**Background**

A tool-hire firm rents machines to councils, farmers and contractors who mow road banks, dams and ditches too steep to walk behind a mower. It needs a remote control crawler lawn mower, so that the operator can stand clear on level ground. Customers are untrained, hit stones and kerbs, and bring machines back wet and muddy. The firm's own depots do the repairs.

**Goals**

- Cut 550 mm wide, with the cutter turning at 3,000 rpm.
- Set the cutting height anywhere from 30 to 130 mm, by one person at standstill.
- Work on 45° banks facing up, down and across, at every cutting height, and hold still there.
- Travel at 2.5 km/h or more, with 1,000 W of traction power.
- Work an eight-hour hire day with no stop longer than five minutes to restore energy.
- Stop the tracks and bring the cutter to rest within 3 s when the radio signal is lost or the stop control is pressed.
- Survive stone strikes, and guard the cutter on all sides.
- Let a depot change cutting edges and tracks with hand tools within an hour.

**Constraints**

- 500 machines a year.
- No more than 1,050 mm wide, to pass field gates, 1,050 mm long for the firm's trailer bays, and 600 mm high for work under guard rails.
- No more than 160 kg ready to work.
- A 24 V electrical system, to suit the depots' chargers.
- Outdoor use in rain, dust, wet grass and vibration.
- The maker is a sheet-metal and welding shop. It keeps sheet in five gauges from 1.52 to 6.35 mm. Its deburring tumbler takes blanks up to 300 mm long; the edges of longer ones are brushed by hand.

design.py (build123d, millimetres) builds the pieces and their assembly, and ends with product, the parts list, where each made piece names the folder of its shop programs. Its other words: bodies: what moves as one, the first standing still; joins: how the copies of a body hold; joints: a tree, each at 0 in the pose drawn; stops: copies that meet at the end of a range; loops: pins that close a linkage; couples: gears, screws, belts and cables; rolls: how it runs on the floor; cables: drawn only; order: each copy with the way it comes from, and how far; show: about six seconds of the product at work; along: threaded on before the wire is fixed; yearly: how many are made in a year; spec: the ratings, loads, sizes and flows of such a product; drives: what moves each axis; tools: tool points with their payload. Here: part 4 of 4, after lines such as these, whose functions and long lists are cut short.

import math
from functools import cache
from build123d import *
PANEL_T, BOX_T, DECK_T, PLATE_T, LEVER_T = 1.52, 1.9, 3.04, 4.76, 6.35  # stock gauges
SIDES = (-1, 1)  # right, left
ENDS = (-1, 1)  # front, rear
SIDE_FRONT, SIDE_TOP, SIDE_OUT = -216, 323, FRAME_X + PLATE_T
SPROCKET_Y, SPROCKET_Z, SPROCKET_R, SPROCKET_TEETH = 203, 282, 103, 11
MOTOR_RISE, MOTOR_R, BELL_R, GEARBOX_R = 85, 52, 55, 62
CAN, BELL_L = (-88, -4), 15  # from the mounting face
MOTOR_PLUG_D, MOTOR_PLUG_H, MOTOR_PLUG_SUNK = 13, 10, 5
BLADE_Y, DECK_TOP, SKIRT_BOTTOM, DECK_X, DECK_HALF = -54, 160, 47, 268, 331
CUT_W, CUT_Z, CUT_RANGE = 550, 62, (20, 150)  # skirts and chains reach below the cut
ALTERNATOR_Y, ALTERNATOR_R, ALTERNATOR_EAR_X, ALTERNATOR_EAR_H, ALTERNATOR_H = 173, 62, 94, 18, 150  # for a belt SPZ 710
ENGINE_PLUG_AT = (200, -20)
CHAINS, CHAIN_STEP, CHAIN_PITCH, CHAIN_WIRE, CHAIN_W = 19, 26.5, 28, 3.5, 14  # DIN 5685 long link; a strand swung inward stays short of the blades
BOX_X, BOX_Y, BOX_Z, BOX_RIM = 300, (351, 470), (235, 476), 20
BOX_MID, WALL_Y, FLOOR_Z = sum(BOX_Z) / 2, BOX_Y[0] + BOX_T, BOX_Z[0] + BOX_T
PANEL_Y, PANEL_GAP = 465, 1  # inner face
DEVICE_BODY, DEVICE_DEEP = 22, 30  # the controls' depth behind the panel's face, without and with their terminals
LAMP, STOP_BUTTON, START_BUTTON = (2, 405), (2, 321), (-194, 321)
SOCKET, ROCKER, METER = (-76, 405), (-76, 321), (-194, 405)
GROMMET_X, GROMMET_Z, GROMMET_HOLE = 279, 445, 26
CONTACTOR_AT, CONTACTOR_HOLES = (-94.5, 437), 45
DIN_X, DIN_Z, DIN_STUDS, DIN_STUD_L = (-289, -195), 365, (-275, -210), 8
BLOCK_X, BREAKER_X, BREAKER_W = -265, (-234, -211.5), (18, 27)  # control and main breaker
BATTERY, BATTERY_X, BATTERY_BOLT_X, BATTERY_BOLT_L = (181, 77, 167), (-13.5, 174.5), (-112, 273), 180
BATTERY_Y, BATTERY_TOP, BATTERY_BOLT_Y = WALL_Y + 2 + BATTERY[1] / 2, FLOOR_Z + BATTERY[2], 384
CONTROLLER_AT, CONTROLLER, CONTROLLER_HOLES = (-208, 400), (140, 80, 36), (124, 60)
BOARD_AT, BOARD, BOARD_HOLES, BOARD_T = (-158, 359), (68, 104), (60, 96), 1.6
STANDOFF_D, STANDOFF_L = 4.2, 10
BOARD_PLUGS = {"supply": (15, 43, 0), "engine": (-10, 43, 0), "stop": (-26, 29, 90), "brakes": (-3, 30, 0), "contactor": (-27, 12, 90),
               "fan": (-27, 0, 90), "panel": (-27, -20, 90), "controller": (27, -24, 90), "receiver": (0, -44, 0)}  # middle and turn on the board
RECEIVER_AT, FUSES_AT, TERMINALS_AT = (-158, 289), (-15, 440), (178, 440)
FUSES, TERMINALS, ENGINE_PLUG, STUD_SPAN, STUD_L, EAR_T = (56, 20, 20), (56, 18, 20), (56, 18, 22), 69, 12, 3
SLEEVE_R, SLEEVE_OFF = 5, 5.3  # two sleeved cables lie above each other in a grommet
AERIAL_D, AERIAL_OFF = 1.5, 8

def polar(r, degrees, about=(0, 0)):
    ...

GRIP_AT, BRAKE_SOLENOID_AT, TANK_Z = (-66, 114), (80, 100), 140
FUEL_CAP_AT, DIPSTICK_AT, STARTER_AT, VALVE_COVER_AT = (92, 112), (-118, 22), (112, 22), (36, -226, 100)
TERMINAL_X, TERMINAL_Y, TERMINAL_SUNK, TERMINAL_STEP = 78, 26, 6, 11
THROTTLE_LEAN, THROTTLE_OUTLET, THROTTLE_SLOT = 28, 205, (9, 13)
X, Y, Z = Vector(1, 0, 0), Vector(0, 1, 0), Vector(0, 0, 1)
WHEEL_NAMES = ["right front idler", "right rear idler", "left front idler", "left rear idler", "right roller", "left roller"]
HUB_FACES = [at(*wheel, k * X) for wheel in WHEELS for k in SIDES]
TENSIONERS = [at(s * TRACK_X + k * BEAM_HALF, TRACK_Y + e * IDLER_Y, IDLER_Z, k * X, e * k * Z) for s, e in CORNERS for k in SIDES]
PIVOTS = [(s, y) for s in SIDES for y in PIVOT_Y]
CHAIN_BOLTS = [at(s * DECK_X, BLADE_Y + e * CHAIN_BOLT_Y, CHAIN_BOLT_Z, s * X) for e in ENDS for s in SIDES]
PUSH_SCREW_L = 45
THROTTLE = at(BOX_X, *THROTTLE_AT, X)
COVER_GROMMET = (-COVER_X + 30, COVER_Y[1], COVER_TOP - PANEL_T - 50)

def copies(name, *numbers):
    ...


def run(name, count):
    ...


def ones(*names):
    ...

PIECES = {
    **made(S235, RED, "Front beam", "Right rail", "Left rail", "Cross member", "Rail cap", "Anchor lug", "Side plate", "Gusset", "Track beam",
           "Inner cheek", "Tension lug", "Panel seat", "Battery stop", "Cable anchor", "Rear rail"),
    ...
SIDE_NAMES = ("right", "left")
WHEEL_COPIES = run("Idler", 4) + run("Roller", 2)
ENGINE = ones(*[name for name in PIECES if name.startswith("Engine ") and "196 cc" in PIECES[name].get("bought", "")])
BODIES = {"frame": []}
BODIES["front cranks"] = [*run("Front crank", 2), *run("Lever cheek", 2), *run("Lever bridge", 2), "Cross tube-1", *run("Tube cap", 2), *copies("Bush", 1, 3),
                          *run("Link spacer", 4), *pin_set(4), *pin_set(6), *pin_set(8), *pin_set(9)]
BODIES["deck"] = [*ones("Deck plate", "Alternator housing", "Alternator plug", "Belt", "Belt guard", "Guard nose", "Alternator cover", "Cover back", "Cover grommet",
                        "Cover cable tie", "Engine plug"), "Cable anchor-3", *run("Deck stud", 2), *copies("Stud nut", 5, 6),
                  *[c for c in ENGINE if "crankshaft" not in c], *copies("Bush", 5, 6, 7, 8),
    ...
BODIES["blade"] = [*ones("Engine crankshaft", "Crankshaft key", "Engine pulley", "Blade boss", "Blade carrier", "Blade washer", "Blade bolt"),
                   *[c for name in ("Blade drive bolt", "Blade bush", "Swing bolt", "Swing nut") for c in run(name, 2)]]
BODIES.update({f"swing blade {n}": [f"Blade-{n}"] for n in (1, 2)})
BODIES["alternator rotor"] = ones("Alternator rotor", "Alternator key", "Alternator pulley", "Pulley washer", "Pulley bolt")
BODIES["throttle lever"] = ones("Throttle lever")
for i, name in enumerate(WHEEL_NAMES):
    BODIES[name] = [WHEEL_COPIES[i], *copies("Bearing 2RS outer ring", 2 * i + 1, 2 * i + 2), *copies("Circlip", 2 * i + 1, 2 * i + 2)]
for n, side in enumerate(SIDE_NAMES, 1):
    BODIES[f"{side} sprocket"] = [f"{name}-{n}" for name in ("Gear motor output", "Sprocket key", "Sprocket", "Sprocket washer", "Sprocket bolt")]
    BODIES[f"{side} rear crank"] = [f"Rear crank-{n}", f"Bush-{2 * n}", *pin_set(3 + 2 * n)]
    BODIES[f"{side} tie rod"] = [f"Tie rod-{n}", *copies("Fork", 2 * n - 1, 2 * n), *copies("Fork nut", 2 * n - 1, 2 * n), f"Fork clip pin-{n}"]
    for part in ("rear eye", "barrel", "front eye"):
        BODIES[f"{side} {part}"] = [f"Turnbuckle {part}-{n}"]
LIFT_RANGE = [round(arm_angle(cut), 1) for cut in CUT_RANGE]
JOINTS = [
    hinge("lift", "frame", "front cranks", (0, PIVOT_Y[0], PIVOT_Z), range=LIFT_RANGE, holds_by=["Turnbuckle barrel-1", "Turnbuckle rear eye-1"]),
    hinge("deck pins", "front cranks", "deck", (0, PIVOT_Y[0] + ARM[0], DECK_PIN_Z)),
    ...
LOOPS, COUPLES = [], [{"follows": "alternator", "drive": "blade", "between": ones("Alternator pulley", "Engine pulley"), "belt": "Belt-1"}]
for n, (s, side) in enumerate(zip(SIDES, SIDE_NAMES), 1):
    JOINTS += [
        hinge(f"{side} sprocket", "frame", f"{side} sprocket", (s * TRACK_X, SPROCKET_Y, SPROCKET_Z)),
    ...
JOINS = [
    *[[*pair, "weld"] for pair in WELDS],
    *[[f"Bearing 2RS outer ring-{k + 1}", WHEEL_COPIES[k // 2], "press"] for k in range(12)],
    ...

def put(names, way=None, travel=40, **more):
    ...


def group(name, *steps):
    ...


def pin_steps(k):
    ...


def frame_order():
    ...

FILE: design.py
def running_gear_order():
    steps = []
    for i, name in enumerate(WHEEL_NAMES):
        a, b = 2 * i + 1, 2 * i + 2
        bearing = lambda k: [f"Bearing 2RS inner ring-{k}", f"Bearing 2RS outer ring-{k}"]
        steps += [group(name, put(WHEEL_COPIES[i]), put(f"Circlip-{a}", -X), put(bearing(a), X, 70), put(f"Axle-{i + 1}", X, 80), put(bearing(b), X),
                        put(f"Circlip-{b}", X), put(f"Axle spacer-{a}", -X), put(f"Axle spacer-{b}", X)),
                  put(f"@{name}", -Z, 130)]
        for k in (a, b):
            out = HUB_FACES[k - 1].z_axis.direction
            if i < 4:
                inward, (w1, w2), (n1, n2) = TENSIONERS[k - 1].y_axis.direction, copies("Tension washer", 2 * k - 1, 2 * k), copies("Tension nut", 2 * k - 1, 2 * k)
                steps += [group(f"tensioner {k}", put(f"Tension bracket-{k}"), put(f"Tension screw-{k}", inward), put(n1, inward, 55), put(w1, inward)),
                          put(f"@tensioner {k}", -inward, 45), put(w2, inward), put(n2, inward)]
            steps += [put(f"Axle washer-{k}", out, 10), put(f"Axle bolt-{k}", out, 26)]
    for n, s in enumerate(SIDES, 1):
        steps += [put([f"Gear motor {part}-{n}" for part in ("housing", "can", "end bell", "brake", "plug", "output")], s * X, 260),
                  put(copies("Motor washer", *range(4 * n - 3, 4 * n + 1)), -s * X, 10), put(copies("Motor bolt", *range(4 * n - 3, 4 * n + 1)), -s * X, 25),
                  put(f"Sprocket key-{n}", s * Y, 15), *[put(f"{name}-{n}", s * X, 60) for name in ("Sprocket", "Sprocket washer", "Sprocket bolt")]]
    return steps


def deck_order():
    steps = [put("Deck plate-1"), put(run("Deck weld nut", 6), Z), put(copies("Deck weld nut", 7, 8, 9, 10), -Z),
             put([*run("Deck stud", 2), *run("Skirt", 2), "Deck rib-1"], -Z), put([*run("Deck lug", 4), "Deck rib-2", *run("Push lug", 2)], Z),
             *[put(f"Bush-{k}", s * X, 15) for k, (s, _) in enumerate(PIVOTS, 5)], put("Engine plug-1", Z), put(copies("Stud nut", 5, 6), Z),
             put(run("Belt tension nut", 2), Z), put(run("Belt tension screw", 2), -Y, PUSH_SCREW_L + 2),
             put(ENGINE, Z, 100), put(run("Engine washer", 3), -Z), put(run("Engine bolt", 3), -Z),
             put(ones("Alternator housing", "Alternator rotor", "Alternator plug"), Z, 80), put(run("Alternator bolt", 2), -Z),
             put(run("Alternator washer", 2), Z), put(run("Alternator nut", 2), Z),
             put(ones("Crankshaft key", "Alternator key"), X, 15), put(ones("Engine pulley", "Alternator pulley"), -Z, 80), put("Pulley washer-1", -Z),
             put("Pulley bolt-1", -Z), put("Belt-1", in_place="wound"),
             group("nose", put("Guard nose-1"), put("Guard end-1", Z, 60)), put("@nose", -Z, 80),
             group("guard", put("Belt guard-1"), put("Guard end-2", Z, 60)), put("@guard", -Z, 80), put(run("Guard bolt", 6), -Z),
             group("cutter", put("Blade carrier-1"), *[put(run(name, 2), -Z) for name in ("Blade", "Blade bush", "Swing bolt")], put(run("Swing nut", 2), Z),
                   put("Blade boss-1", Z), put(run("Blade drive bolt", 2), -Z)),
             *[put(c, -Z, 60) for c in ("@cutter", *ones("Blade washer", "Blade bolt"))],
             group("cover", put("Alternator cover-1"), put("Cover back-1", Y), put("Cable anchor-3", -Y), put("Cover grommet-1", Y, 10),
                   put("Cover cable tie-1", in_place="tied")), put("@cover", Z, 240), put(run("Cover bolt", 4), Z)]
    for n, e in enumerate(ENDS, 1):
        steps += [group(f"curtain {n}", put(f"Chain rail-{n}"), put(copies("Chain", *range((n - 1) * CHAINS + 1, n * CHAINS + 1)), in_place="opened")), put(f"@curtain {n}", -Z, 120)]
    for k, place in enumerate(CHAIN_BOLTS, 1):
        out = place.z_axis.direction
        steps += [put(f"Chain rail washer-{k}", out), put(f"Chain rail bolt-{k}", out), put(f"Chain rail nut-{k}", -out, 16)]
    return group("deck", *steps)


def lift_order():
    lever = [put("Cross tube-1"), *[put(f"{name}-{n}", s * X, 60) for n, s in enumerate(SIDES, 1) for name in ("Front crank", "Lever bridge", "Lever cheek")],
             put(ones("Bush", "Tube cap"), -X, 15), put(["Bush-3", "Tube cap-2"], X, 15)]
    steps = [group("lever", *lever), put("@lever", Z, 200), *pin_steps(0), *pin_steps(1)]
    for n, s in enumerate(SIDES, 1):
        steps += [group(f"rear crank {n}", put(f"Rear crank-{n}"), put(f"Bush-{2 * n}", s * X, 15)), put(f"@rear crank {n}", -s * X, 40), *pin_steps(1 + n)]
    for n, s in enumerate(SIDES, 1):
        a, b = 2 * n - 1, 2 * n
        steps += [group(f"tie rod {n}", put(f"Tie rod-{n}"), put(f"Fork nut-{a}", -Y), put(f"Fork nut-{b}", Y), put(f"Fork-{a}", -Y), put(f"Fork-{b}", Y)),
                  put(f"@tie rod {n}", Y + 2 * Z, 70), put(f"Fork clip pin-{n}", s * X, 30),
                  put([f"Turnbuckle {part}-{n}" for part in ("rear eye", "barrel", "front eye")], Y + Z, 70), *pin_steps(9 + n),
                  put(copies("Link spacer", a, b), Y + Z, 40), *pin_steps(7 + n)]
    return [*steps, deck_order(), put("@deck", -Z, 400), *[step for k in range(4, 8) for step in pin_steps(k)]]


def electrics_order():
    """The box is fitted out while the wall's screws are still free from the front, before the gear motors."""
    battery_way = [[0, 0, 6], [0, 26, 0], [0, 0, 29], [0, 110, 0]]  # off the stop, clear of what is on the wall, and over the rim
    plate = group("plate", put("Mounting plate-1"), put(run("Standoff", 4) + run("Clinch stud", 2), -Y, 15), put(run("Plate nut", 4), Y, 10),
                  put("DIN rail-1", Y), put(run("Rail nut", 2), Y), *[put(c, Y) for c in ones("Distribution block", "Control breaker", "Main breaker", "Control board")],
                  put(run("Board screw", 4), Y))
    return [
        put(run("Grommet", 2), -Y, 10), put(ones("Throttle housing", "Throttle lever"), X, 60), put(run("Throttle screw", 2), X, 20),
        put("Fan-1", path=[[-30, 0, 0], [0, 130, 0]]), put(run("Fan screw", 4), X, 14), put("Filter-1", -X, 10), put(run("Filter screw", 4), -X, 14),
        put("Motor controller-1", path=[[8, 0, 0], [0, 0, 35], [0, 130, 0]]), put(run("Controller screw", 4), -Z, 12), put(ones("Receiver", "Battery cushion"), Y, 130),
        plate, put("@plate", path=[[0, 5, 0], [20, 0, 0], [0, 130, 0]]), put(run("Plate screw", 4), -Y, 10),
        put(ones("Fuse holder", "Terminal strip"), path=[[0, 30, 0], [0, 0, -10], [0, 100, 0]]), put(run("Stud nut", 4), Y, 130),
        put("Contactor-1", path=[[0, 4, 0], [0, 0, -10], [0, 130, 0]]), put(run("Wall screw", 2), -Y, 10), put(run("Wall nut", 2), Y, 130),
        group("battery", put("Battery-1"), put("Battery pad-1", X, 15)), put("@battery", path=[[40, 0, 0], *battery_way]), put("Battery-2", path=battery_way),
        group("bar", put("Battery bar-1"), put(run("Battery nut", 2), Z, 10)), put("@bar", path=[[0, 40, 0], [-14, 0, 0], [0, 90, 0]]),
        put(run("Battery bolt", 2), -Z, BATTERY_BOLT_L + 5),
    ]


def panel_order():
    panel = group("panel", put("Panel-1"), *[put(ones(*pair), Y) for pair in (("Lamp body", "Lamp lens"), ("Stop button body", "Stop button"),
                  ("Start button body", "Start button"), ("Main switch body", "Main switch rocker"), ("Meter",), ("Charging socket",))],
                  put(run("Ring nut", 3), -Y), put(run("Socket screw", 2), Y), put(run("Socket nut", 2), -Y))
    return [put(run("Cable tie", 2), in_place="tied"), panel, put("@panel", Y, 50), put(run("Panel screw", 6), Y, 15)]


def rounded(body, corners, radius):
    """Points and headings along straight runs, each corner rounded as far as its runs allow."""
    points = [Vector(c) for c in corners]
    runs = [b - a for a, b in zip(points, points[1:])]
    wants = [0, *[radius * math.tan(math.radians(a.get_angle(b)) / 2) for a, b in zip(runs, runs[1:])], 0]
    room = [min(1, (r.length - 1) / (a + b + 0.01)) for r, a, b in zip(runs, wants, wants[1:])]
    way = [(points[0], runs[0])]
    for k, (a, b) in enumerate(zip(runs, runs[1:]), 1):
        reach = wants[k] * min(room[k - 1:k + 1])
        way += [(points[k] - a.normalized() * reach, a), (points[k] + b.normalized() * reach, b)]
    return [[body, [round(v, 1) for v in p], [round(v, 3) for v in r.normalized()]] for p, r in [*way, (points[-1], runs[-1])]]


def cable(d, colour, *corners, deck=(), sweep=3.5):
    """Its corners on the frame, and those on the deck; between the two it hangs free."""
    return {"d": d, "finish": f"{colour} rubber", "through": [p for body, way in (("frame", corners), ("deck", deck)) if way for p in rounded(body, way, sweep * d)]}


def twin(*corners):
    """A red and a black lead of 0.5 mm2, side by side."""
    return [cable(1.6, colour, *[Vector(c) + Vector(1, 0.7, 1) * k for c in corners], sweep=6) for colour, k in (("red", 0.9), ("black", -0.9))]


def from_plug(name, out, along=0):
    """The first two corners of a lead that leaves a plug of the board; `along` picks its pins."""
    u, v, turned_by = BOARD_PLUGS[name]
    x, z = polar(along, turned_by, (BOARD_AT[0] - u, BOARD_AT[1] + v))
    return (x, BOARD_FACE + 1, z), (x, out, z)


def from_block(pole, row, out):
    x, z = BLOCK_X + 11 * pole, DIN_Z + 13 * (row - 1.5)
    return (x, PLATE_FACE + 43, z), (x, out, z)


def from_block_top(pole, out):
    x, y = BLOCK_X + 11 * pole, PLATE_FACE + 38
    return (x, y, DIN_Z + 33), (x, y, DIN_Z + 33 + out)


def from_battery(n, pole, way):
    start = Vector(BATTERY_X[n] - pole * TERMINAL_X, BATTERY_Y + TERMINAL_Y, BATTERY_TOP - TERMINAL_SUNK)
    return start + way.normalized() * 4, start + way


def from_breaker(n, end, out):
    x, y = BREAKER_X[n], PLATE_FACE + 35
    return (x, y, DIN_Z + 40 * end), (x, y, DIN_Z + (40 + out) * end)


def from_controller(s, y, high):
    x = CONTROLLER_AT[0] + s * (CONTROLLER[0] / 2 - 10)
    return (x, CONTROLLER_AT[1] + y, FLOOR_Z + 24), (x, CONTROLLER_AT[1] + y, high)


def from_contactor(stud, way):
    start = Vector(CONTACTOR_AT[0], WALL_Y + 46, CONTACTOR_AT[1] + 11 * stud)
    return start + way.normalized() * 4, start + way


def from_terminals(pole, out):
    x, z = TERMINALS_AT[0] + TERMINAL_STEP * pole, TERMINALS_AT[1]
    return (x, WALL_Y + TERMINALS[2], z), (x, out, z)


def from_fuses(way, out):
    x, z = FUSES_AT[0] + 13 * way, FUSES_AT[1]
    return (x, WALL_Y + FUSES[2], z), (x, out, z)


def from_engine_plug(pin, high):
    x, y = ENGINE_PLUG_AT[0], ENGINE_PLUG_AT[1] + 18 * pin
    return (x, y, DECK_TOP + ENGINE_PLUG[2]), (x, y, high)


def from_motor(s, high):
    x = s * (SIDE_OUT + CAN[0] - BELL_L / 2)
    return (x, SPROCKET_Y, SPROCKET_Z + MOTOR_RISE + BELL_R + MOTOR_PLUG_H), (x, SPROCKET_Y, high)


def from_sleeve(out, core):
    """A core of the alternator's sleeve, which ends behind its tie."""
    x, y, z = -GROMMET_X, WALL_Y + 20, UPPER + 2.3 * core
    return (x, y, z), (x, y + out, z)


def into_motor_sleeve(s):
    """A brake's leads join its motor's sleeve where this begins."""
    start = Vector(from_controller(s, 27, 0)[0])
    return start + (-8 * s, 0, 18), start + (-5 * s, 0, 1)


def from_control(place, lug, side):
    """A lead that leaves a lug behind the panel, sideways."""
    y, z = PANEL_Y + PANEL_T - DEVICE_DEEP + 3, place[1] + 3.5 * lug
    return (place[0] + math.copysign(5, side), y, z), (place[0] + side, y, z)


def to(corners):
    return corners[::-1]


PLUS, MINUS, CONTROL, MAIN = 1, -1, 0, 1
UPPER, LOWER = GROMMET_Z + SLEEVE_OFF, GROMMET_Z - SLEEVE_OFF
PLATE_FACE, BOARD_FACE = WALL_Y + BOX_T, WALL_Y + STANDOFF_L + BOARD_T
HEAVY, MEDIUM, SLEEVE = 7.5, 5.5, 2 * SLEEVE_R  # over leads of 16 and 6 mm2, and over a sleeve

# Supply rails
#   24 V, 100 A, 16 mm2: two 12 V 20 Ah batteries in series - main breaker - distribution block - contactor - H-bridge controller.
#     The controller limits each gear motor to 42 A (26 A rated), and less as it warms; a sleeve with 2 x 6 and 2 x 0.5 mm2 goes to each motor's plug.
#   28 V, 36 A, 6 mm2: alternator - its plug - 50 A fuse - the battery's terminal. It never runs without the battery, and can't feed past the breaker.
#   24 V, 30 A while cranking, 6 mm2: contactor - 40 A fuse - terminal strip - engine plug - starter. Breaker, main switch and stop button each cut it.
#   24 V, 10 A: block - control breaker - charging socket, and main switch - board (J1).
#     From the board: start button, lamp and meter (J4); fan (J10); the stop button (J7), whose contact feeds RUN.
#     RUN feeds the contactor's coil (J5), both track brakes (J8), and the engine's brake solenoid and starter solenoid (J6); the board switches their returns.
#     Without RUN, or with a lead broken or a plug out, springs apply all three brakes, and the engine's brake earths the ignition.
#     The board also drops them when the radio is lost, and the track brakes when the sticks are centred. There are no encoders:
#     the controller must work out each motor's speed from its voltage and current, to hold reverse to 0.6 km/h down a bank.
#   5 V, 0.2 A: the board's converter - processor and receiver (J2); speed and direction of each track go to the controller (J3).
# No two plugs of the board are alike, so each lead latches in its own socket only.
# The three cables to the deck have slack for the lowest cut, and the panel's leads let it come off by a hand's width.
CABLES = [
    # Traction
    cable(HEAVY, "red", from_battery(0, MINUS, X)[0], from_battery(1, PLUS, -X)[0]),
    cable(HEAVY, "red", *from_battery(0, PLUS, -34 * X), (-160, 412, 436), *to(from_breaker(MAIN, 1, 31))),
    cable(HEAVY, "red", *from_breaker(MAIN, -1, 28), (-254, 430, 297), *to(from_block(PLUS, 0, 430))),
    cable(HEAVY, "red", *from_block(PLUS, 3, 428), (-235, 441, 439), (-160, 411, 444), *to(from_contactor(1, -40 * X))),
    cable(HEAVY, "red", *from_contactor(-1, -40 * X), (-135, 402, 330), *to(from_controller(1, 9, 290))),
    cable(HEAVY, "black", *from_block(MINUS, 0, 424), (-270, 420, 305), *to(from_controller(-1, 9, 280))),
    cable(HEAVY, "black", *from_battery(1, MINUS, 45 * Z), (-198, 415, 454), (-261, 417, 424), *to(from_block(MINUS, 3, 432))),
    # Alternator and starter
    cable(MEDIUM, "red", *from_battery(0, PLUS, 26 * Z), (-60, 412, 426), *to(from_fuses(-1.5, 405))),
    cable(MEDIUM, "red", *from_fuses(-0.5, 402), (-60, 395, 464), (-200, 385, 460), *to(from_sleeve(25, 1))),
    cable(MEDIUM, "black", *from_block_top(MINUS, 10), (-255, 426, 435), *to(from_sleeve(22, -1))),
    cable(MEDIUM, "red", *from_contactor(-1, 22 * X), (-44, 390, 421), (-30, 397, 429), *to(from_fuses(0.5, 399))),
    cable(MEDIUM, "red", *from_fuses(1.5, 396), *to(from_terminals(-2, 396))),
    cable(MEDIUM, "black", *from_battery(1, MINUS, 30 * (Z - X)), (190, 412, 428), *to(from_terminals(-1, 408))),
    # Controls
    cable(3, "red", *from_block(PLUS, 1, 414), (-246, 416, 335), (-240, 410, 311), *to(from_breaker(CONTROL, -1, 14))),

    cable(3, "red", *from_breaker(CONTROL, 1, 14), (-234, 436, 419), (-228, 440, 370), (-130, 440, 345), *to(from_control(ROCKER, 1, -25))),
    cable(3, "red", *from_breaker(CONTROL, 1, 24), (-230, 438, 429), (-118, 440, 436), *to(from_control(SOCKET, 1, -28))),
    cable(3, "black", *from_block(MINUS, 1, 442), (-235, 443, 380), (-104, 443, 374), *to(from_control(SOCKET, -1, -28))),
    cable(2.5, "red", *from_plug("supply", 392, 2), (-168, 430, 370), (-150, 440, 300), (-106, 440, 300), *to(from_control(ROCKER, -1, -25))),
    cable(2.5, "black", *from_plug("supply", 382, -2), (-200, 410, 396), (-240, 418, 398), (-268, 413, 391), *to(from_block(MINUS, 2, 416))),
    *twin(*from_plug("contactor", 380), (-126, 380, 395), (-126, 376, 437), (CONTACTOR_AT[0] - 15, 375, CONTACTOR_AT[1])),
    *twin(*from_plug("fan", 376, -1.25), (-137, 373, 385), (-137, 372, 441), (-99, 372, 470), (254, 371, 464), (264, 401, 422), (274, 406, 403),
          (BOX_X - BOX_T - 15, 404, 392)),
    *twin(*from_plug("stop", 381), (-116, 415, 378), (-95, 445, 367), (-47, 443, 352), (-47, 443, 298), (-20, 440, 298), *to(from_control(STOP_BUTTON, 0, -22))),
    *twin(*from_plug("panel", 385, 6.25), (-116, 415, 350), (-108, 448, 376), (-30, 455, 350), *to(from_control(LAMP, 0, -22))),
    *twin(*from_plug("panel", 384, 1.25), (-160, 392, 345), (-170, 410, 308), (-190, 420, 308), (METER[0], 428, METER[1]),
          (METER[0], PANEL_Y + PANEL_T - 20, METER[1])),
    *twin(*from_plug("panel", 377, -6.25), (-150, 404, 325), (-185, 450, 275), (-164, 450, 275), *to(from_control(START_BUTTON, 0, 30))),
    *twin(*from_plug("brakes", 385, -2.5), (-160, 418, 385), (-170, 428, 350), *into_motor_sleeve(1)),
    *twin(*from_plug("brakes", 382, 2.5), (-183, 385, 360), (-190, 400, 290), (-228, 425, 296), *into_motor_sleeve(-1)),
    cable(4, "grey", *from_plug("receiver", 386), (RECEIVER_AT[0], 386, RECEIVER_AT[1] - 2), (RECEIVER_AT[0], WALL_Y + 15, RECEIVER_AT[1] - 2)),
    cable(4, "grey", *from_plug("controller", 392), (-180, 392, 300), *to(from_controller(1, -9, 282))),
    cable(4, "grey", *from_plug("engine", 382), (-146, 380, 466), (-110, 362, 466), (120, 362, 462), (160, 392, 456), *to(from_terminals(0, 396))),
    cable(AERIAL_D, "black", (RECEIVER_AT[0] - 23.5, WALL_Y + 8, RECEIVER_AT[1]), (-196, 368, RECEIVER_AT[1]), (-195, 370, GROMMET_Z),
          (AERIAL_OFF - GROMMET_X, 371, GROMMET_Z), (AERIAL_OFF - GROMMET_X, BOX_Y[0] - 32, GROMMET_Z)),  # the aerial, taped to the sleeves outside
    # The sleeved cables that leave the box: right motor, alternator, left motor, engine
    cable(SLEEVE, "black", *from_controller(-1, 27, 288), (-291, 427, 335), (-289, 425, LOWER), (-GROMMET_X, 376, LOWER), (-GROMMET_X, 324, LOWER),
          (-283, 262, 462), *to(from_motor(-1, 469)), sweep=4),
    cable(SLEEVE, "black", from_sleeve(0, 0)[0], (-GROMMET_X, 337, UPPER), (-286, 273, 477), (-261, 259, 474), sweep=4,
          deck=[(-135, 298, 360), *[(COVER_GROMMET[0], y, COVER_GROMMET[2] - SLEEVE_OFF) for y in (306, 240)], (-47, 212, 360), (0, ALTERNATOR_Y, 362),
          (0, ALTERNATOR_Y, DECK_TOP + ALTERNATOR_H + 14)]),
    cable(SLEEVE, "black", *from_controller(1, 27, LOWER), (GROMMET_X, 430, LOWER), (GROMMET_X, 329, LOWER), (211, 256, 461), *to(from_motor(1, 469)), sweep=4),
    cable(SLEEVE, "black", *from_terminals(1.5, 405), (GROMMET_X, 405, UPPER), (GROMMET_X, 306, UPPER), (250, 250, 446), (217, 180, 432), (220, 150, 405),
          sweep=4, deck=[(236, 106, 222), (236, 106, 188), (224, 60, 188), (214, 43, 214), *to(from_engine_plug(1, 214))]),  # its bight over the deck
    # The engine's own leads to its starter and its brake
    cable(8, "black", deck=[*from_engine_plug(-0.7, 262), (STARTER_AT[0] + 51, BLADE_Y + STARTER_AT[1], 262)]),
    cable(4, "black", deck=[*from_engine_plug(0, 270), (150, 40, 275), (BRAKE_SOLENOID_AT[0] + 15, BLADE_Y + BRAKE_SOLENOID_AT[1], 275)]),
    # The throttle's Bowden cable
    cable(4, "black", (THROTTLE * Pos(*polar(33, THROTTLE_OUTLET), 16)).position, (315, 345, 405), (295, 300, 365), (200, 275, 335), (175, 270, 325), sweep=15,
          deck=[(178, 150, 222), (178, 95, 222), (178, 20, 305), (178, -105, 302), (83, -110, 302)]),
]

# The gear motors give 1.6 N m x 44 x 0.85, and 2.7 N m x 44 x 0.85 at the controller's limit; at 28 V they turn 79 rpm, which is 3.1 km/h.
# A slope of 45 degrees asks 59 N m of each sprocket to climb, and 54 to stand; each brake holds 2.5 N m x 44.
# The controller spreads each start over 1.5 s and holds reverse to 0.6 km/h, so that the machine doesn't tip on a bank.
# The engine's governor is set to 3000 rpm: the blades' tips run at 86 m/s, and the alternator at 4400 rpm. Its brake stops them in 2 s.
# Facing uphill the machine stands up to 53 degrees at this height of cut, and up to 49 at the highest.
product = {
    "name": "Remote control crawler lawn mower",
    "yearly": 500,
    "pieces": PIECES,
    "bodies": BODIES,
    "joins": JOINS,
    "joints": JOINTS,
    "stops": [{"joint": "lift", "at": LIFT_RANGE[0], "between": ones("Turnbuckle rear eye", "Turnbuckle front eye")}],
    "loops": LOOPS,
    "couples": COUPLES,
    "drives": [*[{"joint": f"{side} sprocket", "by": [f"Gear motor housing-{n}", f"Gear motor output-{n}"], "rated": 59, "peak": 100, "speed": 474,
                  "brake": True}
                 for n, side in enumerate(SIDE_NAMES, 1)],
               {"joint": "blade", "by": ones("Engine crankcase", "Engine crankshaft"), "rated": 12, "peak": 13, "speed": 18000, "brake": True}],
    "tools": [{"on": "Blade-2", "at": [CUT_W / 2, BLADE_Y, CUT_Z + 1], "payload_kg": 0}],
    "rolls": {"along": [0, -1, 0], "wheels": [list(pair) for pair in zip(WHEEL_NAMES, run("Idler", 4))], "driven_by": "right front idler"},
    "cables": CABLES,
    "order": [*frame_order(), *electrics_order(), *running_gear_order(), *lift_order(), put(run("Track", 2), in_place="wound"), *panel_order()],
    "show": [{"move": {"lift": LIFT_RANGE[1]}, "seconds": 1.2},
             {"move": {"lift": 0}, "seconds": 1},
             {"move": {"throttle": 40, "blade": 720}, "seconds": 0.8},
             {"move": {"blade": 4320, "right sprocket": 360, "left sprocket": 360}, "seconds": 2, "steady": True},
             {"move": {"blade": 6840, "right sprocket": 0, "left sprocket": 0}, "seconds": 1.5, "steady": True}],
    "spec": {"size": [930, 920, None], "grams": 147000, "volts": 24, "watts": 1000, "use": "vehicle, outdoor", "rpm": 3000},
}
